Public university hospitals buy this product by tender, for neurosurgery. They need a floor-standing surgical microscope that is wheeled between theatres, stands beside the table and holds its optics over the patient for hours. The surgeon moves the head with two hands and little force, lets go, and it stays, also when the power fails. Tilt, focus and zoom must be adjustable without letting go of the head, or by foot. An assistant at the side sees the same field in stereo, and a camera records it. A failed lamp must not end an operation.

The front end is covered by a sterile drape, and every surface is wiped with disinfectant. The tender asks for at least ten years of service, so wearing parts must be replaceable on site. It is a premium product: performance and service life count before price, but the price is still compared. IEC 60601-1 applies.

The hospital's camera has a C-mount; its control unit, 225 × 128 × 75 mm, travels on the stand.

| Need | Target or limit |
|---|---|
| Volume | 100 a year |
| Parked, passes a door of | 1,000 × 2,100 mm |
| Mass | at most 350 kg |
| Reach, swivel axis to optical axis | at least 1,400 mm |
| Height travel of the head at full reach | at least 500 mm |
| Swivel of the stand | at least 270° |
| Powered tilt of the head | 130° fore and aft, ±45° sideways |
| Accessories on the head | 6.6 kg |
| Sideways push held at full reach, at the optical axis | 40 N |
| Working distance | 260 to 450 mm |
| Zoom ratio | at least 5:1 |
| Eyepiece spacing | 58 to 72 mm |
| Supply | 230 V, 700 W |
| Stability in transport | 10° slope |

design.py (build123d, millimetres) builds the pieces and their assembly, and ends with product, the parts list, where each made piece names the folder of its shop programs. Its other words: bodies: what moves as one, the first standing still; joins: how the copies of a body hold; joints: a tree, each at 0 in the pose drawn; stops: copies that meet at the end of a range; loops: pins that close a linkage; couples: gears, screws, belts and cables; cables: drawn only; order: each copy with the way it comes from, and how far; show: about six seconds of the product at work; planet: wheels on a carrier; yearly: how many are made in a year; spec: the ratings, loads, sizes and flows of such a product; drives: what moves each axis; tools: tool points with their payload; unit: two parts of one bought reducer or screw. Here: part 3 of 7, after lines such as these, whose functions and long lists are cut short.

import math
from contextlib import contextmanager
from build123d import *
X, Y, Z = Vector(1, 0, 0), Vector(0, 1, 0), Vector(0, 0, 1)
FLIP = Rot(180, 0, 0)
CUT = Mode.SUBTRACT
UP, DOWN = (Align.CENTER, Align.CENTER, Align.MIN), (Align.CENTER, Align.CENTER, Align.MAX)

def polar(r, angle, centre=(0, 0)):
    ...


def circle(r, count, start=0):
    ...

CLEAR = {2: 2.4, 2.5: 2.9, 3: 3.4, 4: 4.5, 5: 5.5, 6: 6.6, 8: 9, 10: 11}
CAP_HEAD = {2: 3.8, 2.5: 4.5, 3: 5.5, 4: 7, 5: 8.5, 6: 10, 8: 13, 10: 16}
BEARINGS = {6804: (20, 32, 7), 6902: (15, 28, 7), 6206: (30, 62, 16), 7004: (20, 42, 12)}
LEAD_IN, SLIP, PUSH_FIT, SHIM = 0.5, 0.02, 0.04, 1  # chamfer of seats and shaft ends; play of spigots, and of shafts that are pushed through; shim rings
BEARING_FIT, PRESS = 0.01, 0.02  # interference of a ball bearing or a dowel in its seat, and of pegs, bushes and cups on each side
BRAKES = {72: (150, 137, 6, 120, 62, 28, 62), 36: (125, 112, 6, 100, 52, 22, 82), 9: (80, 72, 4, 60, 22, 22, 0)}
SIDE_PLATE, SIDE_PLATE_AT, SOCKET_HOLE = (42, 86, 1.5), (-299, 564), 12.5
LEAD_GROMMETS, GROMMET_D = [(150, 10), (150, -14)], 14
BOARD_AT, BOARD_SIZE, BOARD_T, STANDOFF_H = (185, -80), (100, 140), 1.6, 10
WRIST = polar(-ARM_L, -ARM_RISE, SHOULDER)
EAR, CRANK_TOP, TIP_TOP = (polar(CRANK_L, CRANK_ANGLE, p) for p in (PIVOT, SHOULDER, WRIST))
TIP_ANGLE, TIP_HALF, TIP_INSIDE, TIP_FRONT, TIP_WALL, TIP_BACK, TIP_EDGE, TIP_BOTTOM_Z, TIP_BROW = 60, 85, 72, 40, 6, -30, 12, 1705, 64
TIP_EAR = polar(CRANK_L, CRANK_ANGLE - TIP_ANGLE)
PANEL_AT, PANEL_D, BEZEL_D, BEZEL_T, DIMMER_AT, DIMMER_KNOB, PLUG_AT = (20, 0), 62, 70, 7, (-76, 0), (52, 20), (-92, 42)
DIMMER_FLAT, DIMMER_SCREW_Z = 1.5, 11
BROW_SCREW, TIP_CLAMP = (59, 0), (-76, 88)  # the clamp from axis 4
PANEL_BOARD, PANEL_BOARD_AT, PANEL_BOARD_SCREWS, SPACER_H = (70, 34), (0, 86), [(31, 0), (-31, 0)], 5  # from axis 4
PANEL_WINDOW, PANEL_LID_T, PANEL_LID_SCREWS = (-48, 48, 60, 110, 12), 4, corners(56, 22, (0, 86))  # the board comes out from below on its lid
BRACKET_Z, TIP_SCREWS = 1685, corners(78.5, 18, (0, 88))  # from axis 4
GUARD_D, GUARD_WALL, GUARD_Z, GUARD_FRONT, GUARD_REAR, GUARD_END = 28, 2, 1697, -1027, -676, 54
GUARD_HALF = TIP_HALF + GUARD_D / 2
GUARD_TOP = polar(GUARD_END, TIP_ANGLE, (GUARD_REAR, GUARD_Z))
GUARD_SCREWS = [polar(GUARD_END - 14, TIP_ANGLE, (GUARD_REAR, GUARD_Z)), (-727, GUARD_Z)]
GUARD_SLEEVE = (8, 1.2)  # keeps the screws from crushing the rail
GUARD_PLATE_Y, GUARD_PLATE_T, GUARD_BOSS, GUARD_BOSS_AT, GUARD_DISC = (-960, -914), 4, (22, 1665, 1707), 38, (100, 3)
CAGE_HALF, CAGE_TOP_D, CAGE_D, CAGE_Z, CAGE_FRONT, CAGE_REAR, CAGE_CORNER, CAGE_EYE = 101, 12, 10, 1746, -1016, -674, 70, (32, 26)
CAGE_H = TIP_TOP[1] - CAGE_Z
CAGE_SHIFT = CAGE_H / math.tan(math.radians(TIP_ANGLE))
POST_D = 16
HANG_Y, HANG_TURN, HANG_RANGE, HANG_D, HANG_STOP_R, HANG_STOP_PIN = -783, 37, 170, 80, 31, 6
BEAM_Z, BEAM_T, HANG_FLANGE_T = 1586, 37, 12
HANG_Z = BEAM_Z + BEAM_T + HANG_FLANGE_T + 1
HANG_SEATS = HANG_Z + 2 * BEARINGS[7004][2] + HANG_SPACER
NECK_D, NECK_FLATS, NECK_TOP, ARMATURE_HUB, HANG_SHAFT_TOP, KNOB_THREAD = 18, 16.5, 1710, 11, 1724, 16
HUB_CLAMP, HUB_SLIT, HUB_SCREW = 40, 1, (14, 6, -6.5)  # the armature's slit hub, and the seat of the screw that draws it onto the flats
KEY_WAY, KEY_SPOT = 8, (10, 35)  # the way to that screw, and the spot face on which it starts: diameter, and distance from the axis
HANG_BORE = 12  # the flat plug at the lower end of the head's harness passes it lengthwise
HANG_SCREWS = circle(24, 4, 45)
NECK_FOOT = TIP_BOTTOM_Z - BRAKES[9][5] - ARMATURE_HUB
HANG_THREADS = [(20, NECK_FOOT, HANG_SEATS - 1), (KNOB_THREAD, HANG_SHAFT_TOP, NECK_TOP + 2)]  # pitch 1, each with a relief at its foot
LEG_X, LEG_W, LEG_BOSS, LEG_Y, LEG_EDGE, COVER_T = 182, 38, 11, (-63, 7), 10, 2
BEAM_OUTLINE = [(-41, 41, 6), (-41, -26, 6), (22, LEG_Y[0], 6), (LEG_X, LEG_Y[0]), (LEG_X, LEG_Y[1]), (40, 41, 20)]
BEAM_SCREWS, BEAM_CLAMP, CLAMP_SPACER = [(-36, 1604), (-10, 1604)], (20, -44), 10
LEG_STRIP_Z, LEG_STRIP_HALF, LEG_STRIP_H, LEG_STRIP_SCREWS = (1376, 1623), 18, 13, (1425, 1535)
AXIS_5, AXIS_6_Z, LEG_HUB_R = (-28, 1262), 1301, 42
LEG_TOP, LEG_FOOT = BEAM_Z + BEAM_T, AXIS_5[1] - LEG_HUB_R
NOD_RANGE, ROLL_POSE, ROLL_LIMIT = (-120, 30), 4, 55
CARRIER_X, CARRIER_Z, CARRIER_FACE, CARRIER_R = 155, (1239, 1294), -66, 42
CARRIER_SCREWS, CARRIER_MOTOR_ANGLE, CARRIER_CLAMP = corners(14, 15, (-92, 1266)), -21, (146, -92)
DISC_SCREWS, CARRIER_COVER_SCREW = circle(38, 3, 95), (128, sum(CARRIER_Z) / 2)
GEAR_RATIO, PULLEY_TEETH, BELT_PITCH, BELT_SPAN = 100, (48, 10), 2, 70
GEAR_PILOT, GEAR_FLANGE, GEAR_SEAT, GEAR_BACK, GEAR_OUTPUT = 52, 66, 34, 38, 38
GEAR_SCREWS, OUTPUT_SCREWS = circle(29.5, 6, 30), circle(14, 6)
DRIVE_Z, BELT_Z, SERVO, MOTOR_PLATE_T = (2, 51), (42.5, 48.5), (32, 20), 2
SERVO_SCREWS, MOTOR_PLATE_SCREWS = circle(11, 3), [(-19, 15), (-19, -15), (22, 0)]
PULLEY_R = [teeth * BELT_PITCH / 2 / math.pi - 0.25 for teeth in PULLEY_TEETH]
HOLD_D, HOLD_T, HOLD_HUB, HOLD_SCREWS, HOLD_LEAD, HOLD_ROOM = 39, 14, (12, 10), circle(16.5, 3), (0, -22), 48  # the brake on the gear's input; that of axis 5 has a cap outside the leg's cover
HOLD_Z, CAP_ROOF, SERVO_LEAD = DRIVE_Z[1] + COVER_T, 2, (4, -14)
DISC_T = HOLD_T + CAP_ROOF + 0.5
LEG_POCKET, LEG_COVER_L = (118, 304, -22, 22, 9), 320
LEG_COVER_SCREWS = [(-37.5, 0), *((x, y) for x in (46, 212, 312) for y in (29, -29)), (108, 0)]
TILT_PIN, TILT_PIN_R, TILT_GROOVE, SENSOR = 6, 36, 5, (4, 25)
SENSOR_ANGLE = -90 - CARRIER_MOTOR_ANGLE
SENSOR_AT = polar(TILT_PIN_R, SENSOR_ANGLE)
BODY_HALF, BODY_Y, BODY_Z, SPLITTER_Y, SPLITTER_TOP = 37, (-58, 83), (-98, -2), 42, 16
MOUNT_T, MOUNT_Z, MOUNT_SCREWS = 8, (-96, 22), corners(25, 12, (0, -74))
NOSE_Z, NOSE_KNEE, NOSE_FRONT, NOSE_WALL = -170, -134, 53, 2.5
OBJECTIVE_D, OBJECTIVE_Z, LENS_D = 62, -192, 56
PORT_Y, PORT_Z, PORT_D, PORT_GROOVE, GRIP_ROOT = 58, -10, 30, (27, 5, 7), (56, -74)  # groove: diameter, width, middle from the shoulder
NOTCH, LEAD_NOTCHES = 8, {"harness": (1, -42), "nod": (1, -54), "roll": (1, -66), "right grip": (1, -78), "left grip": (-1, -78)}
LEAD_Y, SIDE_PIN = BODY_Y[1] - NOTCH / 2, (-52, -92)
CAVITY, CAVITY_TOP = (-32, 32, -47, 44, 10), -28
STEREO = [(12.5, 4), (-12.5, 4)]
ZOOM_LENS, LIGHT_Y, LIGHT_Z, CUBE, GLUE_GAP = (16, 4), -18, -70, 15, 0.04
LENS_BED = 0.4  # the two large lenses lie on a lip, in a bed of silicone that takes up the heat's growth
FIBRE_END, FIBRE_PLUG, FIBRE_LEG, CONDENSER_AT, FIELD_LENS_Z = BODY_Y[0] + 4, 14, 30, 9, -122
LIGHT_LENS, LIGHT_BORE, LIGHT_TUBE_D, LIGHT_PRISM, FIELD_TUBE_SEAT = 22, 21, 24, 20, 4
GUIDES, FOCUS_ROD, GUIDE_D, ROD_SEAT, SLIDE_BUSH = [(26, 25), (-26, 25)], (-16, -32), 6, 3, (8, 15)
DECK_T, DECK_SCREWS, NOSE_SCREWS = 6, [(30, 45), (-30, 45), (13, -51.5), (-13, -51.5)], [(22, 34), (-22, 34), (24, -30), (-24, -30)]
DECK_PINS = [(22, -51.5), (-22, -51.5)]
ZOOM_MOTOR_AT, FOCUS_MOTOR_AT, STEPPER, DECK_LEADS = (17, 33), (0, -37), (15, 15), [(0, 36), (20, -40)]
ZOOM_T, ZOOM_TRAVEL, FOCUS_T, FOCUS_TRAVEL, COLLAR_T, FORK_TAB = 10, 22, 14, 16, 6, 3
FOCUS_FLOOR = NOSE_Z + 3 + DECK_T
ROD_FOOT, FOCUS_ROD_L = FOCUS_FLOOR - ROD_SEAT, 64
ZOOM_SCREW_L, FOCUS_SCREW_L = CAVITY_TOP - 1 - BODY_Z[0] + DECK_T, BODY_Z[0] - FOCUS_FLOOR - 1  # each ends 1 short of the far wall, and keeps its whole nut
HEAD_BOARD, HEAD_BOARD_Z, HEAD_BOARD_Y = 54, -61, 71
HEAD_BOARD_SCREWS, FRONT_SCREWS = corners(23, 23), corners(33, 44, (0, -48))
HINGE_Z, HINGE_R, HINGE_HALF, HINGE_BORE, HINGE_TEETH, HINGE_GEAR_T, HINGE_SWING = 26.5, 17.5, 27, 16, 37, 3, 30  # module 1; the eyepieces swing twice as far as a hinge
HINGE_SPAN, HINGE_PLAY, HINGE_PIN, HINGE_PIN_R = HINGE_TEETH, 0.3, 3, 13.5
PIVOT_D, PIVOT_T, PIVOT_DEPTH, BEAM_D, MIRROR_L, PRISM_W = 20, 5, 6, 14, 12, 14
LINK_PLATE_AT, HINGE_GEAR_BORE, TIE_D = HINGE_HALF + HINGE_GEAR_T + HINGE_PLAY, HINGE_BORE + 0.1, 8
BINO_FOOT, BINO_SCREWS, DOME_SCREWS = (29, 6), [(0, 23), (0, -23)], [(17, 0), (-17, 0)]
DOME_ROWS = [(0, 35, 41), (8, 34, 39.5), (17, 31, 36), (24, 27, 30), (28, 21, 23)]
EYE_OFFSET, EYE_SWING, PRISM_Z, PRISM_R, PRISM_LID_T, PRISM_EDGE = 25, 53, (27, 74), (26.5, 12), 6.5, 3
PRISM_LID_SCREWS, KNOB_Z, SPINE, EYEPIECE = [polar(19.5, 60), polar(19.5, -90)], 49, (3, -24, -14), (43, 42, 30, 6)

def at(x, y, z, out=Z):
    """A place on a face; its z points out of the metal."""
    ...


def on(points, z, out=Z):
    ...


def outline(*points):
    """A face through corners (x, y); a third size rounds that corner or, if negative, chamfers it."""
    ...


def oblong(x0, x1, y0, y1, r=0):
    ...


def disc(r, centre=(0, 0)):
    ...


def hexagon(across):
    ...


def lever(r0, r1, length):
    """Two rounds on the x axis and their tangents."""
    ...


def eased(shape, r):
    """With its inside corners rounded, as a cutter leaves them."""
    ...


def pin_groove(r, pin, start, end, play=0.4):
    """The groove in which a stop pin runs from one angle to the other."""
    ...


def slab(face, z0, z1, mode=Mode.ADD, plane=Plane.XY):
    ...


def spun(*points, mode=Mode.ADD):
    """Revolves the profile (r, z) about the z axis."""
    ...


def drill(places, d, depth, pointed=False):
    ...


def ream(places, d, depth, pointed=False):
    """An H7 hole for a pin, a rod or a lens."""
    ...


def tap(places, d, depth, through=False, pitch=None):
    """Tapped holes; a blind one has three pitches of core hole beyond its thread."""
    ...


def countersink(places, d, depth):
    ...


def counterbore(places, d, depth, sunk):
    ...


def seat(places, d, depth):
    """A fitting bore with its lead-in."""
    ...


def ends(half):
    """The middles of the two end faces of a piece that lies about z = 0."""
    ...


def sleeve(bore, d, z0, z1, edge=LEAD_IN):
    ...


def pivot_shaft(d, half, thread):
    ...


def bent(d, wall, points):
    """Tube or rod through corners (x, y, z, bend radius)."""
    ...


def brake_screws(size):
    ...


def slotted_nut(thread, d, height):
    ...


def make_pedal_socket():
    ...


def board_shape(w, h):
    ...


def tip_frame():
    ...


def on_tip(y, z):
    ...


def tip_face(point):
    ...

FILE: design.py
def tip_foot(y):
    """Where the tip's level underside crosses this depth."""
    return (TIP_BOTTOM_Z - WRIST[1] - y * math.cos(math.radians(TIP_ANGLE))) / math.sin(math.radians(TIP_ANGLE)), y


def make_tip_front():
    with BuildPart() as front:
        slab(oblong(tip_foot(TIP_FRONT - TIP_WALL)[0], TIP_BROW, TIP_FRONT - TIP_WALL, TIP_FRONT), -TIP_INSIDE, TIP_INSIDE)
        for point, d in ((PANEL_AT, 14), (DIMMER_AT, 10.2), (PLUG_AT, SOCKET_HOLE)):
            drill([tip_face(point)], d, TIP_WALL)
        tap([tip_face(BROW_SCREW)], 4, TIP_WALL, through=True)
    return front.part


def tip_cheek(side):
    ear = [(TIP_EAR[0] + 28, TIP_EAR[1] - 2, 18), (TIP_EAR[0] + 2, TIP_EAR[1] - 26, 18)]
    thickness, out = TIP_HALF - TIP_INSIDE, Z * side
    with BuildPart() as cheek:
        slab(oblong(-200, 200, -100, TIP_FRONT), side * TIP_INSIDE, side * TIP_HALF)
        fillet(cheek.edges().filter_by(Axis.X).group_by(Axis.Y)[-1].sort_by(Axis((0, 0, 0), out))[-1], TIP_EDGE)
        slab(outline(tip_foot(TIP_BACK), tip_foot(TIP_FRONT), (TIP_BROW, TIP_FRONT), (108, -6, 40), *ear, (58, TIP_BACK, 40)), -TIP_HALF, TIP_HALF, Mode.INTERSECT)
        countersink(on([(0, 0)], side * TIP_HALF, out), 8, thickness)
        drill(on([TIP_EAR], side * TIP_HALF, out), CLEAR[6], thickness)
        tap(on([on_tip(*GUARD_SCREWS[0])], side * TIP_HALF, out), 5, thickness, through=True)
        tap(moved(tip_frame().inverse() * Pos(0, HANG_Y), on([p for p in TIP_SCREWS if p[0] * side > 0], TIP_BOTTOM_Z, -Z)), 6, 14)
    return cheek.part


def make_right_tip_cheek():
    return tip_cheek(1)


def make_left_tip_cheek():
    return tip_cheek(-1)


def make_wrist_shaft():
    with BuildPart() as shaft:
        pivot_shaft(20, TIP_INSIDE - SHIM, 8)
    return shaft.part


def make_tip_shaft():
    with BuildPart() as shaft:
        pivot_shaft(15, TIP_INSIDE - SHIM, 6)
    return shaft.part


def make_panel_bezel():
    with BuildPart() as bezel:
        spun((7, 0), (BEZEL_D / 2, 0), (BEZEL_D / 2, BEZEL_T, -1), (PANEL_D / 2 + 0.1, BEZEL_T), (PANEL_D / 2 + 0.1, BEZEL_T - 2), (7, BEZEL_T - 2))
    return bezel.part


def make_balance_keypad():
    with BuildPart() as pad:
        Cylinder(PANEL_D / 2, 1.5, align=UP)
        with Locations((-10, 11), (-10, -11)):
            Cylinder(8, 2.5, align=UP)
        with Locations((8, 11), (8, -11), (19, 0)):
            Cylinder(2.5, 2.5, align=UP)
    return pad.part


def make_dimmer():
    with BuildPart() as pot:
        spun((0, -TIP_WALL - 12), (12, -TIP_WALL - 12), (12, -TIP_WALL), (5, -TIP_WALL), (5, 4), (3.05, 4), (3.05, -TIP_WALL), (0, -TIP_WALL))
    return pot.part


def make_dimmer_spindle():
    with BuildPart() as spindle:
        sleeve(0, 6 - SLIP, -TIP_WALL, 16)
        slab(oblong(DIMMER_FLAT, 4, -3, 3), 6, 16, CUT)
    return spindle.part


def make_dimmer_nut():
    with BuildPart() as nut:
        slab(hexagon(13), 0, 2.5)
        drill([Pos(0, 0, 2.5)], 10, 2.5)
    return nut.part


def make_dimmer_knob():
    d, h = DIMMER_KNOB
    with BuildPart() as knob:
        spun((0, 5), (d / 2 - 3, 5), (d / 2 - 3, 1), (d / 2, 1), (d / 2, h, 2), (0, h))
        ream([Pos(0, 0, 5) * FLIP], 6, 11, pointed=True)
        drill([at(d / 2, 0, DIMMER_SCREW_Z, X)], CLEAR[4], d / 2 - 11)
        tap([at(11, 0, DIMMER_SCREW_Z, X)], 4, 9, through=True)
    return knob.part


def make_harness_socket():
    return make_pedal_socket()


def make_harness_plug():
    with BuildPart() as plug:
        spun((0, -5), (4, -5), (4, 2.5), (9, 2.5), (9, 16, -1), (7.5, 16), (7.5, 30), (5.5, 32), (3.5, 56), (0, 56))
    return plug.part


def make_swivel_bracket():
    with BuildPart() as bracket:
        slab(outline((-TIP_HALF, 122, 4), (-TIP_HALF, 36, 10), (-40, 10, 14), (-40, -40, 40), (40, -40, 40), (40, 10, 14), (TIP_HALF, 36, 10), (TIP_HALF, 122, 4)), BRACKET_Z, TIP_BOTTOM_Z)
        seat([Pos(0, 0, TIP_BOTTOM_Z)], BRAKES[9][3], TIP_BOTTOM_Z - BRACKET_Z)
        slab(oblong(*PANEL_WINDOW), BRACKET_Z, TIP_BOTTOM_Z, CUT)
        tap(on([*PANEL_LID_SCREWS, TIP_CLAMP], BRACKET_Z, -Z), 3, 8)
        slab(oblong(-4, 4, 0, PANEL_WINDOW[2] + 4), BRACKET_Z + 8, TIP_BOTTOM_Z, CUT)  # way of the brake's lead
        drill(on(brake_screws(9), TIP_BOTTOM_Z), CLEAR[4], TIP_BOTTOM_Z - BRACKET_Z)
        counterbore(on(TIP_SCREWS, BRACKET_Z, -Z), 6, TIP_BOTTOM_Z - BRACKET_Z, 6.5)
        tap([at(side * TIP_HALF, GUARD_SCREWS[1][0] - HANG_Y, GUARD_Z, X * side) for side in (1, -1)], 5, 13)
    return bracket.part


def make_panel_lid():
    with BuildPart() as lid:
        slab(oblong(-63, 63, PANEL_WINDOW[2] - 4, PANEL_WINDOW[3] + 6, 6), -PANEL_LID_T, 0)
        countersink(on(PANEL_LID_SCREWS, -PANEL_LID_T, -Z), 3, PANEL_LID_T)
        tap(moved(Pos(*PANEL_BOARD_AT), on(PANEL_BOARD_SCREWS, 0)), 3, PANEL_LID_T, through=True)
    return lid.part


def make_panel_board():
    with BuildPart() as board:
        slab(board_shape(*PANEL_BOARD), 0, BOARD_T)
        drill(on(PANEL_BOARD_SCREWS, BOARD_T), 3.2, BOARD_T)
    return board.part


def loop(half, front, radius, z, rear):
    side = [*((half, *p) for p in rear), (half, front, z, radius)]
    return [*side, *((-x, *rest) for x, *rest in side[::-1])]


GUARD_PATH = loop(GUARD_HALF, GUARD_FRONT, GUARD_HALF, GUARD_Z, [GUARD_TOP, (GUARD_REAR, GUARD_Z, 2.5 * GUARD_D)])  # the tightest bend that the tube bears
CAGE_TOP_PATH = loop(CAGE_HALF, CAGE_FRONT + CAGE_SHIFT, CAGE_CORNER, TIP_TOP[1], [(TIP_TOP[0] - CAGE_EYE[0] / 2, TIP_TOP[1])])
CAGE_BOTTOM_PATH = loop(CAGE_HALF, CAGE_FRONT, CAGE_CORNER, CAGE_Z, [(CAGE_REAR + CAGE_SHIFT, TIP_TOP[1]), (CAGE_REAR, CAGE_Z, 20)])
POST_LEAN = Vector(0, CAGE_FRONT - GUARD_FRONT, CAGE_Z - GUARD_Z)
POST_L = POST_LEAN.length - (GUARD_D + CAGE_D) / 2


def make_guard_rail():
    with BuildPart() as rail:
        bent(GUARD_D, GUARD_WALL, GUARD_PATH)
        for point in GUARD_SCREWS:
            for side in (1, -1):
                drill([at(side * (GUARD_HALF + GUARD_D / 2), *point, X * side)], GUARD_SLEEVE[0], GUARD_D)
    return rail.part


def make_guard_sleeve():
    d, wall = GUARD_SLEEVE
    with BuildPart() as tube:
        sleeve(d - 2 * wall, d, 0, GUARD_D, 0)
    return tube.part


def make_guard_plug():
    r = GUARD_D / 2 - GUARD_WALL + 0.1
    with BuildPart() as plug:
        spun((0, -6), (r, -6, -1), (r, 0), (GUARD_D / 2, 0), (GUARD_D / 2, 2, 1.5), (0, 2))
    return plug.part


def make_guard_plate():
    inner = GUARD_HALF - GUARD_D / 2
    with BuildPart() as plate:
        with BuildSketch():
            add(outline((-inner, 0), (-inner, GUARD_FRONT + GUARD_D / 2, inner), (inner, GUARD_FRONT + GUARD_D / 2, inner), (inner, 0)))
            add(oblong(-GUARD_HALF, GUARD_HALF, *GUARD_PLATE_Y), mode=Mode.INTERSECT)
        extrude(amount=GUARD_PLATE_T / 2, both=True)
        drill(guard_bosses(GUARD_PLATE_T), GUARD_BOSS[0] + 0.1, 2 * GUARD_PLATE_T)
    return plate.part


def make_guard_boss():
    d, z0, z1 = GUARD_BOSS
    with BuildPart() as boss:
        sleeve(0, d, z0, z1, 1)
        tap([Pos(0, 0, z0) * FLIP], 10, 16)
        tap([Pos(0, 0, z1)], 6, 13)
    return boss.part


def guard_bosses(z=0):
    return on([(side * GUARD_BOSS_AT, sum(GUARD_PLATE_Y) / 2) for side in (1, -1)], z)


def make_guard_disc():
    d, t = GUARD_DISC
    with BuildPart() as plate:
        slab(disc(d / 2, (0, sum(GUARD_PLATE_Y) / 2)), 0, t)
        drill(guard_bosses(t), CLEAR[6], t)
    return plate.part

def make_guard_post():
    with BuildPart() as post:
        Cylinder(POST_D / 2, POST_L, align=UP)
    return post.part


def make_cage_top():
    with BuildPart() as rod:
        bent(CAGE_TOP_D, 0, CAGE_TOP_PATH)
    return rod.part


def make_cage_bottom():
    with BuildPart() as rod:
        bent(CAGE_D, 0, CAGE_BOTTOM_PATH)
        drill([at(x, y + 2 * CAGE_D, z, Y) for x, y, z in (CAGE_BOTTOM_PATH[0], CAGE_BOTTOM_PATH[-1])], CAGE_TOP_D + 0.1, 4 * CAGE_D)
    return rod.part


CAGE_BAR_L = (CAGE_H - (CAGE_TOP_D + CAGE_D) / 2) / math.sin(math.radians(TIP_ANGLE))


def make_cage_bar():
    """Along z, both ends mitred to lie level."""
    with BuildPart() as bar:
        with Locations((0, 0, CAGE_BAR_L / 2)):
            Cylinder(CAGE_D / 2, CAGE_BAR_L + CAGE_D)
        mitre = Vector(*polar(1, 90 - TIP_ANGLE)[::-1])
        split(bisect_by=Plane((0, 0, 0), z_dir=(-mitre.X, 0, mitre.Y)), keep=Keep.TOP)
        split(bisect_by=Plane((0, 0, CAGE_BAR_L), z_dir=(-mitre.X, 0, mitre.Y)), keep=Keep.BOTTOM)
    return bar.part


def make_cage_eye():
    with BuildPart() as eye:
        sleeve(0, CAGE_EYE[0], 0, CAGE_EYE[1], 1.5)
        drill([Pos(0, 0, CAGE_EYE[1])], CLEAR[6], CAGE_EYE[1])
        drill([Pos(0, 0, CAGE_EYE[1])], 18, 6)
    return eye.part


# ---------------------------------------------------------------- axis 4

def make_hanger_housing():
    bore, outside, width = BEARINGS[7004]
    r, room = (outside - BEARING_FIT) / 2, BRAKES[9][3] / 2 + 0.5
    spot = Rot(0, 0, HANG_TURN) * at(HUB_SCREW[0], KEY_SPOT[1], NECK_FOOT + ARMATURE_HUB + HUB_SCREW[2], Y)
    with BuildPart() as housing:
        spun((r, HANG_Z, -LEAD_IN), (HANG_D / 2, HANG_Z, -LEAD_IN), (HANG_D / 2, BRACKET_Z, -LEAD_IN), (room, BRACKET_Z, -LEAD_IN), (room, HANG_SEATS), (r, HANG_SEATS, -LEAD_IN),
             (r, HANG_SEATS - width), (r - 2.5, HANG_SEATS - width), (r - 2.5, HANG_Z + width), (r, HANG_Z + width))
        tap(on(brake_screws(9), BRACKET_Z), 4, 14)
        slab(pin_groove(HANG_STOP_R, HANG_STOP_PIN, HANG_TURN - HANG_RANGE, HANG_TURN + HANG_RANGE), HANG_Z, HANG_Z + 5, CUT)
        slab(disc(KEY_SPOT[0] / 2), 0, HANG_D / 2 - KEY_SPOT[1], CUT, Plane(spot))
        drill([spot], KEY_WAY, 13)  # the way to the clamping hub's screw
    return housing.part


def make_hanger_shaft():
    z0, r, ((_, _, relief), _) = BEAM_Z + BEAM_T, KNOB_THREAD / 2, HANG_THREADS
    with BuildPart() as shaft:
        spun((HANG_BORE / 2, z0, -LEAD_IN), (HANG_D / 2, z0, -LEAD_IN), (HANG_D / 2, HANG_Z - 1, -LEAD_IN), (13, HANG_Z - 1), (13, HANG_Z), (10, HANG_Z),
             (10, relief - 2), (9.2, relief - 2), (9.2, relief), (10, relief), (10, NECK_FOOT, -LEAD_IN), (NECK_D / 2, NECK_FOOT), (NECK_D / 2, NECK_TOP, -0.3),
             (r - 0.7, NECK_TOP), (r - 0.7, NECK_TOP + 2), (r, NECK_TOP + 2), (r, HANG_SHAFT_TOP, -0.7), (HANG_BORE / 2, HANG_SHAFT_TOP, -LEAD_IN))
        for side in (1, -1):
            slab(oblong(-NECK_D, NECK_D, side * NECK_FLATS / 2, side * NECK_D), NECK_FOOT, NECK_TOP, CUT)
        tap(on(HANG_SCREWS, z0, -Z), 6, HANG_FLANGE_T, through=True)
        ream([Pos(HANG_STOP_R, 0, HANG_Z - 1)], HANG_STOP_PIN, HANG_FLANGE_T)
    return shaft.part


def make_hanger_nut():
    with BuildPart() as nut:
        slotted_nut(20, 28, 6)
    return nut.part


def make_star_knob():
    """Keeps the hanger from falling if its nut works loose."""
    with BuildPart() as knob:
        spun((KNOB_THREAD / 2, 0), (15, 0), (15, 2), (29, 3, 2), (29, 22, 4), (KNOB_THREAD / 2, 22))
        with PolarLocations(32, 10):
            Cylinder(6, 22, align=UP, mode=CUT)
    return knob.part


# ---------------------------------------------------------------- hanger, carrier and their drives

def motor_places(points, z):
    return moved(Pos(BELT_SPAN, 0), on(points, z))


def drive_room(frame, swing):
    """Seat of the gear, the belt's room, the motor's pocket, and the stop pin's groove with the sensor's hole."""
    with BuildSketch() as room:
        Circle(GEAR_FLANGE / 2 + 0.5)
        add(oblong(0, BELT_SPAN + 28, -20.5, 20.5, 6))
        add(Rot(0, 0, SENSOR_ANGLE) * lever(3.5, 3.5, TILT_PIN_R - 0.5))
    slab(room.sketch, GEAR_BACK, DRIVE_Z[1], CUT, Plane(frame))
    drill([frame * Pos(0, 0, GEAR_BACK)], GEAR_FLANGE + 1, GEAR_BACK - GEAR_SEAT)
    seat([frame * Pos(0, 0, GEAR_SEAT)], GEAR_PILOT, GEAR_SEAT - DRIVE_Z[0])
    tap(moved(frame, on(GEAR_SCREWS, GEAR_SEAT)), 3, 9)
    drill([frame * Pos(BELT_SPAN, 0, GEAR_BACK)], SERVO[0] + 3, SERVO[1] + 1)
    tap(moved(frame, motor_places(MOTOR_PLATE_SCREWS, GEAR_BACK)), 3, 8)
    floor = DRIVE_Z[0] + TILT_GROOVE
    slab(pin_groove(TILT_PIN_R, TILT_PIN, *(SENSOR_ANGLE + angle for angle in swing)), DRIVE_Z[0], floor, CUT, Plane(frame))
    drill(moved(frame, on([SENSOR_AT], floor, -Z)), SENSOR[0] + 0.1, GEAR_BACK - floor)


def make_reference_sensor():
    with BuildPart() as sensor:
        sleeve(0, SENSOR[0], 0, SENSOR[1], 0.3)
    return sensor.part


def make_gear_case():
    """Circular spline, crossed roller bearing's outer ring and the input's bearings."""
    with BuildPart() as case:
        spun((GEAR_OUTPUT / 2 + 0.05, DRIVE_Z[0]), (GEAR_PILOT / 2, DRIVE_Z[0], -LEAD_IN), (GEAR_PILOT / 2, GEAR_SEAT), (GEAR_FLANGE / 2, GEAR_SEAT), (GEAR_FLANGE / 2, GEAR_BACK), (14, GEAR_BACK), (14, GEAR_BACK + 3),
             (4.05, GEAR_BACK + 3), (4.05, GEAR_SEAT + 1), (17.85, GEAR_SEAT + 1), (17.85, GEAR_SEAT - 6), (GEAR_OUTPUT / 2 + 0.05, GEAR_SEAT - 6),
             (GEAR_OUTPUT / 2 + 0.05, 10), (GEAR_OUTPUT / 2 + 3.05, 7), (GEAR_OUTPUT / 2 + 0.05, 4))
        drill(on(GEAR_SCREWS, GEAR_BACK), CLEAR[3], GEAR_BACK - GEAR_SEAT)
    return case.part


def make_gear_output():
    """Output flange, the bearing's inner ring and the flexspline."""
    r = GEAR_OUTPUT / 2
    with BuildPart() as output:
        spun((0, 0), (r, 0, -LEAD_IN), (r, 4), (r + 3, 7), (r, 10), (r, 11), (17.8, 11), (17.8, GEAR_SEAT + 0.5), (17.2, GEAR_SEAT + 0.5), (17.2, 12), (0, 12))
        drill(on(OUTPUT_SCREWS, 0, -Z), 4, 9)
    return output.part


def d_shape(d):
    return disc(d / 2) - oblong(d / 2 - 0.5, d, -d, d)


def make_gear_input():
    """Wave generator and its shaft."""
    with BuildPart() as wave:
        spun((0, GEAR_SEAT - 6), (17.15, GEAR_SEAT - 6), (17.15, GEAR_SEAT + 0.5), (4, GEAR_SEAT + 0.5), (4, BELT_Z[0] - 1), (0, BELT_Z[0] - 1))
        slab(d_shape(8), BELT_Z[0] - 1, HOLD_Z + HOLD_HUB[1])
    return wave.part


def pulley(r, teeth, bore):
    sleeve(0, 2 * r, BELT_Z[0] - 0.3, BELT_Z[1] + 0.3, 0)
    with Locations((0, 0, sum(BELT_Z) / 2)), PolarLocations(r - 0.15, teeth):
        Cylinder(0.55, BELT_Z[1] - BELT_Z[0] + 1, mode=CUT)
    for z in (BELT_Z[0] - 1, BELT_Z[1] + 0.3):
        sleeve(0, 2 * r + 3, z, z + 0.7, 0)
    slab(d_shape(bore + 2 * SLIP), BELT_Z[0] - 1, BELT_Z[1] + 1, CUT)


def make_gear_pulley():
    with BuildPart() as wheel:
        pulley(PULLEY_R[0], PULLEY_TEETH[0], 8)
    return wheel.part


def make_motor_pulley():
    with BuildPart() as wheel:
        pulley(PULLEY_R[1], PULLEY_TEETH[1], 3)
    return wheel.part


def make_toothed_belt():
    with BuildPart() as belt:
        slab(lever(PULLEY_R[0] + 0.6, PULLEY_R[1] + 0.6, BELT_SPAN) - lever(*PULLEY_R, BELT_SPAN), *BELT_Z)
    return belt.part


def make_servo_stator():
    with BuildPart() as motor:
        sleeve(0, SERVO[0], GEAR_BACK - SERVO[1], GEAR_BACK, 0.8)
        drill([Pos(0, 0, GEAR_BACK)], 3.1, 16)
        drill(on(SERVO_SCREWS, GEAR_BACK), 3, 5)
    return motor.part


def make_servo_rotor():
    with BuildPart() as shaft:
        sleeve(0, 3, GEAR_BACK - 15.9, BELT_Z[0] - 1, 0)
        slab(d_shape(3), BELT_Z[0] - 1, BELT_Z[1] + 1)
    return shaft.part


def make_tilt_brake():
    with BuildPart() as case:
        sleeve(HOLD_HUB[0] + 0.1, HOLD_D, HOLD_Z, HOLD_Z + HOLD_T)
        drill(on(HOLD_SCREWS, HOLD_Z + HOLD_T), 3, HOLD_T)
    return case.part


def make_tilt_brake_hub():
    with BuildPart() as hub:
        sleeve(0, HOLD_HUB[0], HOLD_Z, HOLD_Z + HOLD_HUB[1])
        slab(d_shape(8 + SLIP), HOLD_Z, HOLD_Z + HOLD_HUB[1], CUT)
    return hub.part


def brake_holes(frame):
    """In a cover whose inner face is z = 0."""
    drill([frame * Pos(0, 0, COVER_T)], HOLD_HUB[0] + 2, COVER_T)
    drill([frame * Pos(*HOLD_LEAD, COVER_T)], 4, COVER_T)
    countersink(moved(frame, on(HOLD_SCREWS, 0, -Z)), 3, COVER_T)


def make_lead_sleeve():
    """z = 0 is the cover's outer face."""
    with BuildPart() as grommet:
        sleeve(2.2, 4.1, -COVER_T - 1, 0, 0)
    return grommet.part


def brake_cup(d, foot, room):
    spun((0, room), (HOLD_ROOM / 2, room), (HOLD_ROOM / 2, foot), (d / 2, foot), (d / 2, room + CAP_ROOF, -1), (0, room + CAP_ROOF))


def make_brake_cap():
    with BuildPart() as cap:
        brake_cup(HOLD_ROOM + 5, 0.2, HOLD_T)
        drill(on(HOLD_SCREWS, HOLD_T + CAP_ROOF), CLEAR[3], CAP_ROOF)
    return cap.part


def make_motor_plate():
    with BuildPart() as plate:
        slab(oblong(-24, 26.5, -19.5, 19.5, 6), GEAR_BACK, GEAR_BACK + MOTOR_PLATE_T)
        drill([Pos(0, 0, GEAR_BACK + MOTOR_PLATE_T)], 10, MOTOR_PLATE_T)
        drill(on(SERVO_SCREWS, GEAR_BACK + MOTOR_PLATE_T), CLEAR[3], MOTOR_PLATE_T)
        drill(on([SERVO_LEAD], GEAR_BACK + MOTOR_PLATE_T), 5, MOTOR_PLATE_T)
        for point in MOTOR_PLATE_SCREWS:  # slots to tighten the belt
            slab(Pos(point[0] - 1, point[1]) * lever(CLEAR[3] / 2, CLEAR[3] / 2, 2), GEAR_BACK, GEAR_BACK + MOTOR_PLATE_T, CUT)
    return plate.part


def make_hanger_beam():
    with BuildPart() as beam:
        slab(outline(*BEAM_OUTLINE), BEAM_Z, BEAM_Z + BEAM_T)
        slab(outline((44, -54, 9), (146, -54, 9), (146, 2, 9), (44, 28, 9)), BEAM_Z, BEAM_Z + BEAM_T - 8, CUT)  # pocket from below
        counterbore(on(HANG_SCREWS, BEAM_Z, -Z), 6, BEAM_T, 18)
        drill([Pos(0, 0, BEAM_Z + BEAM_T)], HANG_BORE + 4, BEAM_T)
        tap(on([BEAM_CLAMP], BEAM_Z + BEAM_T), 3, 8)
        tap([at(LEG_X, *p, X) for p in BEAM_SCREWS], 8, 20)
    return beam.part


NOD_FACE = LEG_X - LEG_BOSS - DRIVE_Z[0]
NOD_DRIVE = Location(Plane((NOD_FACE, *AXIS_5), x_dir=Z, z_dir=X))
ROLL_DRIVE = Location(Plane((0, CARRIER_FACE, AXIS_6_Z), x_dir=X, z_dir=-Y)) * Rot(0, 0, CARRIER_MOTOR_ANGLE)
NOD_LEAD, ROLL_LEAD = at(LEG_X + 15, LEG_Y[1], AXIS_5[1] + BELT_SPAN, Y), at(66, CARRIER_FACE - 26, CARRIER_Z[0], -Z)  # holes that pass the plugs of the motors' leads


def make_hanger_leg():
    outer, middle = LEG_X + LEG_W, LEG_X + LEG_W / 2
    with BuildPart() as leg:
        slab(eased(oblong(*LEG_Y, AXIS_5[1], LEG_TOP) + disc(LEG_HUB_R, AXIS_5), 12), LEG_X, outer, plane=Plane.YZ)
        fillet(leg.edges().filter_by(Axis.Y).group_by(Axis.Z)[-1].sort_by(Axis.X)[-1], LEG_EDGE)
        slab(disc(LEG_HUB_R, AXIS_5), LEG_X - LEG_BOSS, LEG_X, plane=Plane.YZ)
        drive_room(NOD_DRIVE, NOD_RANGE)
        slab(oblong(*LEG_POCKET), DRIVE_Z[1] - LEG_W + 6, DRIVE_Z[1], CUT, Plane(NOD_DRIVE))
        tap(moved(NOD_DRIVE, on(LEG_COVER_SCREWS, DRIVE_Z[1])), 3, 7)
        counterbore([at(outer, *p, X) for p in BEAM_SCREWS], 8, LEG_W, 14)
        tap([at(middle, LEG_Y[0], z, -Y) for z in LEG_STRIP_SCREWS], 4, 10)
        drill([NOD_LEAD], GROMMET_D, 26)
    return leg.part


def make_leg_cover():
    with BuildPart() as cover:
        slab(eased(oblong(0, LEG_COVER_L, (LEG_Y[0] - LEG_Y[1]) / 2, (LEG_Y[1] - LEG_Y[0]) / 2) + disc(LEG_HUB_R), 12), 0, COVER_T)
        drill(on(LEG_COVER_SCREWS, COVER_T), CLEAR[3], COVER_T)
        brake_holes(Pos())
    return cover.part


def make_leg_strip():
    """A channel over the fibre and the harness, open below and at its upper left."""
    (z0, z1), half, t, screws_at = LEG_STRIP_Z, LEG_STRIP_HALF, COVER_T, [(0, z) for z in LEG_STRIP_SCREWS]
    with BuildPart() as strip:
        slab(outline((-half, z0), (half, z0), (half, z1, 14), (-half, z1, 2)), 0, LEG_STRIP_H)
        fillet([e for e in strip.edges().group_by(Axis.Z)[-1] if e.center().Y > z0], 1.5)
        slab(outline((t - half, z0), (half - t, z0), (half - t, z1 - t, 14 - t), (-half, z1 - t), (-half, z1 - 34), (t - half, z1 - 34)), 0, LEG_STRIP_H - t, CUT)
        with Locations(*screws_at):
            Cylinder(4.5, LEG_STRIP_H, align=UP)
        drill(on(screws_at, LEG_STRIP_H), CLEAR[4], LEG_STRIP_H)
    return strip.part


CARRIER_BACK = CARRIER_FACE - DRIVE_Z[1]


def make_carrier_arm():
    outer, front, (z0, z1) = NOD_FACE, AXIS_5[0] + LEG_HUB_R, CARRIER_Z
    with BuildPart() as arm:
        slab(outline((CARRIER_BACK, z0), (front, z0, 28), (front, z1, 20), (CARRIER_BACK, z1)), CARRIER_X, outer, plane=Plane.YZ)
        counterbore(moved(NOD_DRIVE, on(OUTPUT_SCREWS, CARRIER_X - outer, -Z)), 4, outer - CARRIER_X, 6)
        counterbore([at(outer, *p, X) for p in CARRIER_SCREWS], 5, outer - CARRIER_X, 6)
        ream([NOD_DRIVE * Pos(*SENSOR_AT)], TILT_PIN, outer - CARRIER_X)
    return arm.part


def carrier_shape(end):
    with BuildSketch() as shape:
        add(disc(CARRIER_R, (0, AXIS_6_Z)))
        add(outline(polar(CARRIER_R, 245, (0, AXIS_6_Z)), (48, CARRIER_Z[0], 30), (end, CARRIER_Z[0]), (end, CARRIER_Z[1]), (84, CARRIER_Z[1], 40), polar(CARRIER_R, 35, (0, AXIS_6_Z))))
    return eased(shape.sketch, 12)


def carrier_back(points, z=0):
    return [at(x, CARRIER_BACK - z, height, -Y) for x, height in points]


def disc_screws():
    return [(x, AXIS_6_Z + z) for x, z in DISC_SCREWS]


def make_carrier_beam():
    with BuildPart() as beam:
        slab(carrier_shape(CARRIER_X), DRIVE_Z[0] - CARRIER_FACE, -CARRIER_BACK, plane=Plane.XZ)
        drive_room(ROLL_DRIVE, (-ROLL_LIMIT, ROLL_LIMIT))
        slab(disc(3.5, disc_screws()[2]), GEAR_BACK - CARRIER_FACE, -CARRIER_BACK, plane=Plane.XZ)  # a post inside the belt
        tap(carrier_back(disc_screws()), 3, 9)
        tap([at(CARRIER_X, *p, X) for p in CARRIER_SCREWS], 5, 14)
        tap(carrier_back([CARRIER_COVER_SCREW]), 3, 8)
        drill([ROLL_LEAD], GROMMET_D, 28)
        tap(on([CARRIER_CLAMP], CARRIER_Z[0], -Z), 3, 8)
    return beam.part


def make_carrier_cover():
    with BuildPart() as cover:
        slab(carrier_shape(NOD_FACE), 0, COVER_T)
        drill(on(disc_screws(), COVER_T), CLEAR[3], COVER_T)
        drill(on([CARRIER_COVER_SCREW], COVER_T), CLEAR[3], COVER_T)
        brake_holes(Pos(0, AXIS_6_Z) * Rot(0, 0, CARRIER_MOTOR_ANGLE))
    return cover.part


def make_carrier_disc():
    with BuildPart() as plate:
        brake_cup(2 * CARRIER_R + 1, 0, DISC_T - CAP_ROOF)
        drill(on(DISC_SCREWS, DISC_T), CLEAR[3], DISC_T)
    return plate.part


# ---------------------------------------------------------------- head

def body_back(points, y=BODY_Y[0]):
    return [at(x, y, z, -Y) for x, z in points]


def body_front(points, y=BODY_Y[1]):
    return [at(x, y, z, Y) for x, z in points]


def head_board_screws(y):
    return body_front([(x, HEAD_BOARD_Z + z) for x, z in HEAD_BOARD_SCREWS], y)


def mount_screws():
    return [at(x, BODY_Y[0], z, Y) for x, z in circle(14, 6, CARRIER_MOTOR_ANGLE + ROLL_POSE)]


def make_head_mount():
    with BuildPart() as mount:
        slab(outline((-BODY_HALF, MOUNT_Z[0], 4), (BODY_HALF, MOUNT_Z[0], 4), (BODY_HALF, -12, 10), (20, MOUNT_Z[1], 14), (-20, MOUNT_Z[1], 14), (-BODY_HALF, -12, 10)), -BODY_Y[0], MOUNT_T - BODY_Y[0], plane=Plane.XZ)
        countersink(mount_screws(), 4, MOUNT_T)
        ream(body_front([(0, -TILT_PIN_R)], BODY_Y[0]), TILT_PIN, MOUNT_T)
        countersink(body_back(MOUNT_SCREWS, BODY_Y[0] - MOUNT_T), 5, MOUNT_T)
        slab(oblong(-8, 8, MOUNT_Z[0] - 10, LIGHT_Z + 8, 8), -BODY_Y[0], MOUNT_T - BODY_Y[0], CUT, Plane.XZ)
    return mount.part


def make_notch_grommet():
    """Slit. Along z, with a lip inside and outside the wall."""
    half = NOTCH / 2 + PRESS
    with BuildPart() as grommet:
        slab(oblong(-NOTCH / 2, NOTCH / 2, -half, half), -NOTCH, 0)
        for z in (-NOTCH - 1, 0):
            slab(oblong(-NOTCH / 2, NOTCH / 2, -half - 1, half + 1), z, z + 1)
        drill([Pos(0, 0, 1)], 6, NOTCH + 2)
    return grommet.part


def make_head_body():
    z0, z1 = BODY_Z
    with BuildPart() as body:
        slab(oblong(-BODY_HALF, BODY_HALF, *BODY_Y), z0, z1)
        slab(oblong(-BODY_HALF, BODY_HALF, SPLITTER_Y, BODY_Y[1]), z1, SPLITTER_TOP)
        slab(oblong(*CAVITY), z0, CAVITY_TOP, CUT)
        slab(oblong(-23, 23, STEREO[0][1] - 10, STEREO[0][1] + 10, 5.5), PORT_Z - CUBE / 2, z1, CUT)  # beam splitters
        drill(on(STEREO, PORT_Z - CUBE / 2), 13, PORT_Z - CUBE / 2 - CAVITY_TOP)
        ream(on(STEREO, CAVITY_TOP, -Z), ZOOM_LENS[0] + GLUE_GAP, ZOOM_LENS[1])
        counterbore(on(GUIDES, z1), 3, z1 - CAVITY_TOP, 3.5)
        ream(on(DECK_PINS, z0, -Z), 3, 5, pointed=True)
        ream([at(-BODY_HALF, *SIDE_PIN, -X)], 3, 8, pointed=True)
        tap(on(DECK_SCREWS, z0, -Z), 3, 7)
        tap(on([(x, y + STEREO[0][1]) for x, y in BINO_SCREWS], z1), 4, 8)
        tap(body_back(MOUNT_SCREWS), 5, CAVITY[2] - BODY_Y[0] + 6, through=True)
        ream(body_back([(0, LIGHT_Z)]), LIGHT_TUBE_D, CAVITY[2] - BODY_Y[0])
        slab(oblong(-29, 29, HEAD_BOARD_Z - 29, HEAD_BOARD_Z + 29, 5.5), -BODY_Y[1], 5 - HEAD_BOARD_Y, CUT, Plane.XZ)
        tap(head_board_screws(HEAD_BOARD_Y - 5), 3, 7)
        tap(body_front(FRONT_SCREWS), 3, 7)
        drill(body_front([(0, z0 + 14)], HEAD_BOARD_Y - 5), 8, HEAD_BOARD_Y - 5 - CAVITY[3])  # motor leads
        drill(body_front([(STEREO[0][0], PORT_Z)]), 13, BODY_Y[1] - STEREO[0][1] - 9)  # light for the observer
        seat([at(BODY_HALF, PORT_Y, PORT_Z, X)], PORT_D, BODY_HALF)
        tap([Pos(BODY_HALF - PORT_GROOVE[2], PORT_Y, SPLITTER_TOP)], 4, SPLITTER_TOP - PORT_Z, through=True)
        tap([at(side * BODY_HALF, *GRIP_ROOT, X * side) for side in (1, -1)], 8, 16)
        for side, z in LEAD_NOTCHES.values():
            slab(oblong(side * 20, side * BODY_HALF, z - NOTCH / 2, z + NOTCH / 2), -BODY_Y[1], NOTCH - BODY_Y[1], CUT, Plane.XZ)
    return body.part


def make_head_front():
    with BuildPart() as cover:
        slab(oblong(-BODY_HALF - 0.5, BODY_HALF + 0.5, BODY_Z[0], SPLITTER_TOP, 2), 0, COVER_T)
        drill(on(FRONT_SCREWS, COVER_T), CLEAR[3], COVER_T)
    return cover.part


def head_board_shape():
    """With a notch for the steppers' leads."""
    half = HEAD_BOARD / 2
    return outline((-half, -half), (half, -half), (half, half), (4, half), (4, 21, 2), (-4, 21, 2), (-4, half), (-half, half))


def make_head_board():
    with BuildPart() as board:
        slab(head_board_shape(), 0, BOARD_T)
        drill(on(HEAD_BOARD_SCREWS, BOARD_T), 3.2, BOARD_T)
    return board.part


def nose(inset, bottom):
    rows = [(BODY_Z[0], BODY_HALF, BODY_Y[0]), (NOSE_KNEE, BODY_HALF, BODY_Y[0]), (bottom, BODY_HALF - 3, BODY_Y[0] + 16)]
    return [Pos(0, 0, z) * oblong(inset - half, half - inset, back + inset, NOSE_FRONT - inset, 5 - inset) for z, half, back in rows]


def make_head_nose():
    with BuildPart() as cover:
        loft(nose(0, NOSE_Z), ruled=True)
        loft(nose(NOSE_WALL, NOSE_Z + 3), ruled=True, mode=CUT)
        drill([Pos(0, 0, NOSE_Z + 3)], OBJECTIVE_D + 0.6, 3)
        drill(on(NOSE_SCREWS, NOSE_Z + 3), CLEAR[3], 3)
        drill(on([*GUIDES, FOCUS_ROD], NOSE_Z + 3), CAP_HEAD[3] + 0.7, 3)
    return cover.part


def make_objective_mount():
    rods = on([*GUIDES, FOCUS_ROD], FOCUS_FLOOR)
    with BuildPart() as mount:
        slab(oblong(-31, 31, -38, 39, 6), FOCUS_FLOOR - DECK_T, FOCUS_FLOOR)
        slab(disc(OBJECTIVE_D / 2), OBJECTIVE_Z, FOCUS_FLOOR - DECK_T)
        drill([Pos(0, 0, FOCUS_FLOOR)], LENS_D - 2, FOCUS_FLOOR - OBJECTIVE_Z)
        drill([Pos(0, 0, FOCUS_FLOOR)], LENS_D + LENS_BED, FOCUS_FLOOR - OBJECTIVE_Z - 4)
        drill(rods, CLEAR[3], DECK_T)
        ream(rods, GUIDE_D, ROD_SEAT)
        tap(on(NOSE_SCREWS, FOCUS_FLOOR), 3, DECK_T, through=True)
    return mount.part


def stepper_screws(z):
    return on([(0, 10), (0, -10)], z)


def stepper_frames():
    """Each motor's face on the deck: two zoom motors, whose screws point up, and the focus motor."""
    x, y = ZOOM_MOTOR_AT
    return [Pos(side * x, y, BODY_Z[0] - DECK_T) for side in (1, -1)] + [Pos(*FOCUS_MOTOR_AT, BODY_Z[0]) * FLIP * Rot(0, 0, 90)]


def make_optics_deck():
    top = BODY_Z[0]
    with BuildPart() as deck:
        slab(oblong(-34, 34, -55, 50, 3), top - DECK_T, top)
        drill(on(STEREO, top), 13, DECK_T)
        ream(on(STEREO, top), ZOOM_LENS[0] + GLUE_GAP, ZOOM_LENS[1])
        drill(on([(0, LIGHT_Y)], top), LIGHT_PRISM, DECK_T)
        ream(on([(0, LIGHT_Y)], top - DECK_T, -Z), LIGHT_TUBE_D, FIELD_TUBE_SEAT)
        drill(on(DECK_LEADS, top), 8, DECK_T)
        ream(on([*GUIDES, FOCUS_ROD], top), GUIDE_D + SLIP, DECK_T)
        ream(on(DECK_PINS, top), 3 + 1.5 * SLIP, DECK_T)
        drill(on(DECK_SCREWS, top), CLEAR[3], DECK_T)
        for frame in stepper_frames():
            drill([frame * FLIP], 4, DECK_T)
            tap([frame * place * FLIP for place in stepper_screws(0)], 2, DECK_T, through=True)
    return deck.part


def guide_rod(top):
    sleeve(0, GUIDE_D - BEARING_FIT, ROD_FOOT, top, 0.3)
    drill([Pos(0, 0, top), Pos(0, 0, ROD_FOOT) * FLIP], 3, 9)


def make_guide_rod():
    with BuildPart() as rod:
        guide_rod(CAVITY_TOP)
    return rod.part


def make_focus_rod():
    with BuildPart() as rod:
        guide_rod(ROD_FOOT + FOCUS_ROD_L)
    return rod.part


def make_slide_bush():
    d, length = SLIDE_BUSH
    with BuildPart() as bush:
        sleeve(GUIDE_D + 0.03, d + PRESS, 0, length, 0.2)
    return bush.part


def make_stop_collar():
    with BuildPart() as collar:
        sleeve(GUIDE_D - BEARING_FIT - PRESS, 10, 0, COLLAR_T, 0.3)
    return collar.part


def rod_slot(rod, master, wall=0):
    """The slot that keeps a carriage from turning about its master rod."""
    r, angle = GUIDE_D / 2 + SLIP + wall, math.degrees(math.atan2(master[1] - rod[1], master[0] - rod[0]))
    return Pos(*rod) * Rot(0, 0, angle) * Pos(-0.3, 0) * lever(r, r, 0.6)


def make_zoom_carriage():
    (master, other), foot = GUIDES, -ZOOM_T / 2
    body = eased(oblong(-24, 24, -7, 15, 6) + outline((11, 10), (24, 4), (31.5, 18, 6), (31.5, 28, 6), (22, 39, 4), (11, 39, 4)), 3.5)
    with BuildPart() as carriage:
        slab(body, foot, ZOOM_T / 2)
        slab(disc(5.4, master), foot, foot + SLIDE_BUSH[1])
        slab(eased(body + outline((-24, 6), (-15, 6), (-21, 25), (-30, 24)) + rod_slot(other, master, 2.2), 3.5), foot, foot + FORK_TAB)
        slab(rod_slot(other, master), foot, foot + FORK_TAB, CUT)
        ream(on(STEREO, ZOOM_T / 2), ZOOM_LENS[0] + GLUE_GAP, ZOOM_T)
        ream(on([master], foot + SLIDE_BUSH[1]), *SLIDE_BUSH)
        ream(on([ZOOM_MOTOR_AT], ZOOM_T / 2), 7, ZOOM_T)
    return carriage.part


def make_focus_carriage():
    other, height = GUIDES[1], 2 * SLIDE_BUSH[1]
    body = eased(disc(LENS_D / 2 + 2) + outline((-24, -14), (-22.5, -38.5, 6.5), (-9, -38.5), (-4, -42, 3), (5.5, -42, 4), (10, -20)), 3.5)
    with BuildPart() as carriage:
        slab(body, 0, FOCUS_T)
        slab(disc(6.2, FOCUS_ROD), 0, height)
        slab(eased(body + outline((-26, 10), (-14, 24), (-25, 29.5), (-30, 24)) + rod_slot(other, FOCUS_ROD, 2.2), 3.5), 0, FORK_TAB)
        slab(rod_slot(other, FOCUS_ROD), 0, FORK_TAB, CUT)
        drill([Pos(0, 0, FOCUS_T)], LENS_D + LENS_BED, FOCUS_T - 1.5)
        drill([Pos(0, 0, FOCUS_T)], LENS_D - 2, FOCUS_T)
        ream(on([FOCUS_ROD], height), SLIDE_BUSH[0], height)
        ream(on([FOCUS_MOTOR_AT], FOCUS_T), 7, FOCUS_T)
    return carriage.part


def make_stepper_case():
    with BuildPart() as motor:
        sleeve(0, STEPPER[0], -STEPPER[1], 0)
        slab(Rot(0, 0, 90) * Pos(-10, 0) * lever(2.6, 2.6, 20), -1, 0)
        drill([Pos()], 3.1, 12)
        drill(stepper_screws(0), CLEAR[2], 1)
    return motor.part


def make_stepper_screw():
    with BuildPart() as screw:
        sleeve(0, 3, -11.9, ZOOM_SCREW_L, 0.3)
    return screw.part


def make_focus_screw():
    with BuildPart() as screw:
        sleeve(0, 3, -11.9, FOCUS_SCREW_L, 0.3)
    return screw.part


def make_stepper_nut():
    with BuildPart() as nut:
        sleeve(3.1, 7 + 2 * PRESS, -4, 4, 0.3)
    return nut.part


def lens(d, edge, lower, upper):
    """Edge thickness, and how far each face bulges."""
    arcs = [Edge.make_three_point_arc((-d / 2, z), (0, z + rise), (d / 2, z)).trim(0.5, 1) for z, rise in ((0, -lower), (edge, upper))]
    section = Face(Wire([*arcs, Edge.make_line((d / 2, 0), (d / 2, edge)), Edge.make_line((0, -lower), (0, edge + upper))]))
    revolve(Plane.XZ.location * section, Axis.Z)


def bevel_rim(glass):
    """For a lens that lies in a turned corner."""
    chamfer(glass.faces().filter_by(GeomType.CYLINDER).edges().filter_by(GeomType.CIRCLE), 0.3)


def make_front_doublet():
    with BuildPart() as glass:
        lens(LENS_D, 12, -5, -0.5)
    return glass.part


def make_focus_triplet():
    with BuildPart() as glass:
        lens(LENS_D, 10, -0.5, 3)
    return glass.part


def make_fixed_zoom_lens():
    with BuildPart() as glass:
        lens(ZOOM_LENS[0], 3, -0.2, 0.9)
    return glass.part


def make_moving_zoom_lens():
    with BuildPart() as glass:
        lens(*ZOOM_LENS, -0.8, -0.8)
    return glass.part


def make_condenser():
    with BuildPart() as glass:
        lens(LIGHT_LENS, 2, 0.1, 8)
        bevel_rim(glass)
    return glass.part


def make_field_lens():
    with BuildPart() as glass:
        lens(LIGHT_LENS, 2, 1.2, 1.2)
        bevel_rim(glass)
    return glass.part


def make_condenser_tube():
    """z = 0 is the fibre's end, whose plug it takes."""
    r, back, cell, length = LIGHT_TUBE_D / 2 - SLIP, BODY_Y[0] - FIBRE_END, (LIGHT_LENS + GLUE_GAP) / 2, CONDENSER_AT + 4
    with BuildPart() as tube:
        spun((FIBRE_PLUG / 2, back, -0.3), (r, back, -0.3), (r, length, -0.3), (cell, length), (cell, CONDENSER_AT), (LIGHT_BORE / 2, CONDENSER_AT), (LIGHT_BORE / 2, 1), (FIBRE_PLUG / 2, 1))
    return tube.part


def make_field_tube():
    """Hangs under the deck; z = 0 is the lens's shoulder."""
    r, cell, top = LIGHT_TUBE_D / 2 - SLIP, (LIGHT_LENS + GLUE_GAP) / 2, BODY_Z[0] - DECK_T + FIELD_TUBE_SEAT - FIELD_LENS_Z
    with BuildPart() as tube:
        spun((cell, -4), (r, -4, -0.3), (r, top, -0.3), (LIGHT_BORE / 2, top), (LIGHT_BORE / 2, 0), (cell, 0))
    return tube.part


def make_relay_lens():
    with BuildPart() as glass:
        lens(ZOOM_LENS[0] - GLUE_GAP, 3, -0.1, 0.8)
        bevel_rim(glass)
    return glass.part


def make_video_lens():
    with BuildPart() as glass:
        lens(ZOOM_LENS[0] - GLUE_GAP, 3, -0.2, 0.9)
    return glass.part


def make_splitter_cube():
    with BuildPart() as glass:
        Box(CUBE, CUBE, CUBE, align=UP)
    return glass.part


def make_light_prism():
    half, height = LIGHT_PRISM / 2, LIGHT_Z - BODY_Z[0]
    with BuildPart() as glass:
        slab(outline((-half, 0), (half, 0), (half, height - half), (-half, height + half)), -half, half, plane=Plane.YZ)
    return glass.part


def make_relay_prism():
    with BuildPart() as glass:
        slab(outline((8.5, -9.5), (8.5, 8.5), (-9.5, -9.5)), -9, 9)
    return glass.part


def make_fibre_elbow():
    """z = 0 lies on the head; the fibre leaves along -y."""
    r, tip = FIBRE_PLUG / 2 + PRESS, BODY_Y[0] - FIBRE_END
    with BuildPart() as elbow:
        spun((0, tip), (r, tip, -LEAD_IN), (r, 0), (7.5, 0), (7.5, 9.6, 2), (0, 9.6))
        slab(oblong(-6.5, 6.5, 0.4, 9.6, 4), 0, FIBRE_LEG, plane=Plane.XZ)
    return elbow.part


# ---------------------------------------------------------------- binoculars, observer and grips

def hinge_sides(x, y=0, z=0):
    return [at(side * x, y, z, X * side) for side in (1, -1)]

def hinge_holes(z):
    ream([at(HINGE_HALF, 0, z, X)], HINGE_BORE, 2 * HINGE_HALF)
    ream(hinge_sides(HINGE_HALF, HINGE_PIN_R, z), HINGE_PIN, 5, pointed=True)


def make_binocular_base():
    half, t = BINO_FOOT
    with BuildPart() as base:
        slab(outline((-half, 0), (half, 0), (half, t), (HINGE_R, t, 8.5), (HINGE_R, HINGE_Z + HINGE_R, HINGE_R), (-HINGE_R, HINGE_Z + HINGE_R, HINGE_R), (-HINGE_R, t, 8.5), (-half, t)),
             -HINGE_HALF, HINGE_HALF, plane=Plane.YZ)
        hinge_holes(HINGE_Z)
        beams = on([(x, 0) for x, _ in STEREO], 0, -Z)
        drill(beams, BEAM_D + 1, HINGE_Z)
        ream(beams, ZOOM_LENS[0] + GLUE_GAP, 5)
        counterbore(on(BINO_SCREWS, t + 4), 4, t + 4, 5)
    return base.part


def swing_stops(z):
    return [Pos(side * x, y, z) for x, y in [polar(HINGE_PIN_R, EYE_SWING / 2, (STEREO[0][0], 0))] for side in (1, -1)]


def make_binocular_bridge():
    """The upper hinge is at the origin."""
    deck, top, (half, back, front) = PRISM_Z[0] - HINGE_PLAY, PRISM_Z[1] + 5, SPINE
    with BuildPart() as bridge:
        slab(outline((HINGE_R, -HINGE_R, HINGE_R), (HINGE_R, deck), (back, deck), (back, deck - 8, 6), (-HINGE_R, 10, 10), (-HINGE_R, -HINGE_R, HINGE_R)), -HINGE_HALF, HINGE_HALF, plane=Plane.YZ)
        slab(outline((back, deck - 1), (front + 7, deck - 1), (front + 7, deck), (front, deck, 5.5), (front, top), (back, top)), -half, half, plane=Plane.YZ)
        slab(oblong(back, front - 3, PRISM_Z[1], top), -14, 14, plane=Plane.YZ)
        hinge_holes(0)
        beams = on([(x, 0) for x, _ in STEREO], deck)
        drill(beams, BEAM_D + 1, deck)
        ream(beams, HINGE_BORE, HINGE_GEAR_T + PIVOT_DEPTH + 0.5)
        ream(swing_stops(deck), HINGE_PIN, 5, pointed=True)
    return bridge.part


def make_hinge_gear():
    """Involute teeth of 20 degrees, with 0.05 of backlash; one stands on +x."""
    pitch, angle = HINGE_TEETH / 2, math.radians(20)
    base = pitch * math.cos(angle)

    def half_tooth(r):
        roll = math.acos(min(base / r, 1))
        return math.degrees((math.pi / 2 - 0.025) / 2 / pitch + math.tan(angle) - angle - math.tan(roll) + roll)

    radii, edges, step = (pitch - 1.25, pitch - 0.2, pitch + 1), [], 360 / HINGE_TEETH
    for k in range(HINGE_TEETH):
        up, down = ([polar(r, k * step + side * half_tooth(r)) for r in radii[::-side]] for side in (-1, 1))
        edges += [Edge.make_three_point_arc(*up), Edge.make_line(up[-1], down[0]), Edge.make_three_point_arc(*down), Edge.make_line(down[-1], polar(radii[0], (k + 1) * step - half_tooth(radii[0])))]
    with BuildPart() as gear:
        slab(Face(Wire(edges)), 0, HINGE_GEAR_T)
        drill([Pos(0, 0, HINGE_GEAR_T)], HINGE_GEAR_BORE, HINGE_GEAR_T)
        ream([Pos(0, -HINGE_PIN_R, HINGE_GEAR_T)], HINGE_PIN, HINGE_GEAR_T)
    return gear.part


def make_binocular_link():
    """y runs from hinge to hinge; z = 0 is the inner face."""
    _, a, b = DOME_ROWS[0]
    hinges = [(0, HINGE_SPAN / 2), (0, -HINGE_SPAN / 2)]
    with BuildPart() as link:
        slab(oblong(0.5 - a, a - 0.5, 0.5 - b, b - 0.5, 31), 0, PIVOT_T)
        ream(on(hinges, PIVOT_T), PIVOT_D, PIVOT_T)
        for point in hinges:
            slab(Pos(*point) * pin_groove(HINGE_PIN_R, HINGE_PIN, -HINGE_SWING, HINGE_SWING), 0, PIVOT_T, CUT)
        drill(on(DOME_SCREWS, PIVOT_T), CLEAR[3], PIVOT_T)
    return link.part


def make_link_tie():
    """Holds a binocular's two links on their pivots."""
    with BuildPart() as tie:
        sleeve(0, TIE_D, -LINK_PLATE_AT, LINK_PLATE_AT, 0.3)
        tap(ends(LINK_PLATE_AT), 3, 7)
    return tie.part


def make_friction_pin():
    """z = 0 is the sleeve's outer face."""
    with BuildPart() as pin:
        sleeve(BEAM_D, HINGE_BORE + 2 * PRESS, -PIVOT_T - HINGE_PLAY - HINGE_GEAR_T - PIVOT_DEPTH, -PIVOT_T - 0.05, 0.3)
        sleeve(BEAM_D, HINGE_BORE + PRESS, -PIVOT_T - 1, -0.3, 0)
        sleeve(BEAM_D, HINGE_BORE + 1.6, -1.2, -0.3, 0)
    return pin.part


def make_friction_sleeve():
    with BuildPart() as barrel:
        sleeve(HINGE_BORE, PIVOT_D + 2 * PRESS, -PIVOT_T, 0, 0.3)
        drill([Pos()], HINGE_BORE + 1.8, 1.25)
    return barrel.part


def make_swing_pin():
    return make_friction_pin()


def make_swing_sleeve():
    return make_friction_sleeve()


def make_tube_lens():
    with BuildPart() as glass:
        lens(ZOOM_LENS[0], 3, 0.4, -0.1)
    return glass.part


def make_rod_mirror():
    """The middle of its face is at the origin; it turns light between +z and +x."""
    with BuildPart() as glass:
        sleeve(0, HINGE_BORE - GLUE_GAP, -MIRROR_L, MIRROR_L, 0)
        split(bisect_by=Plane((0, 0, 0), z_dir=(1, 0, 1)), keep=Keep.BOTTOM)
    return glass.part
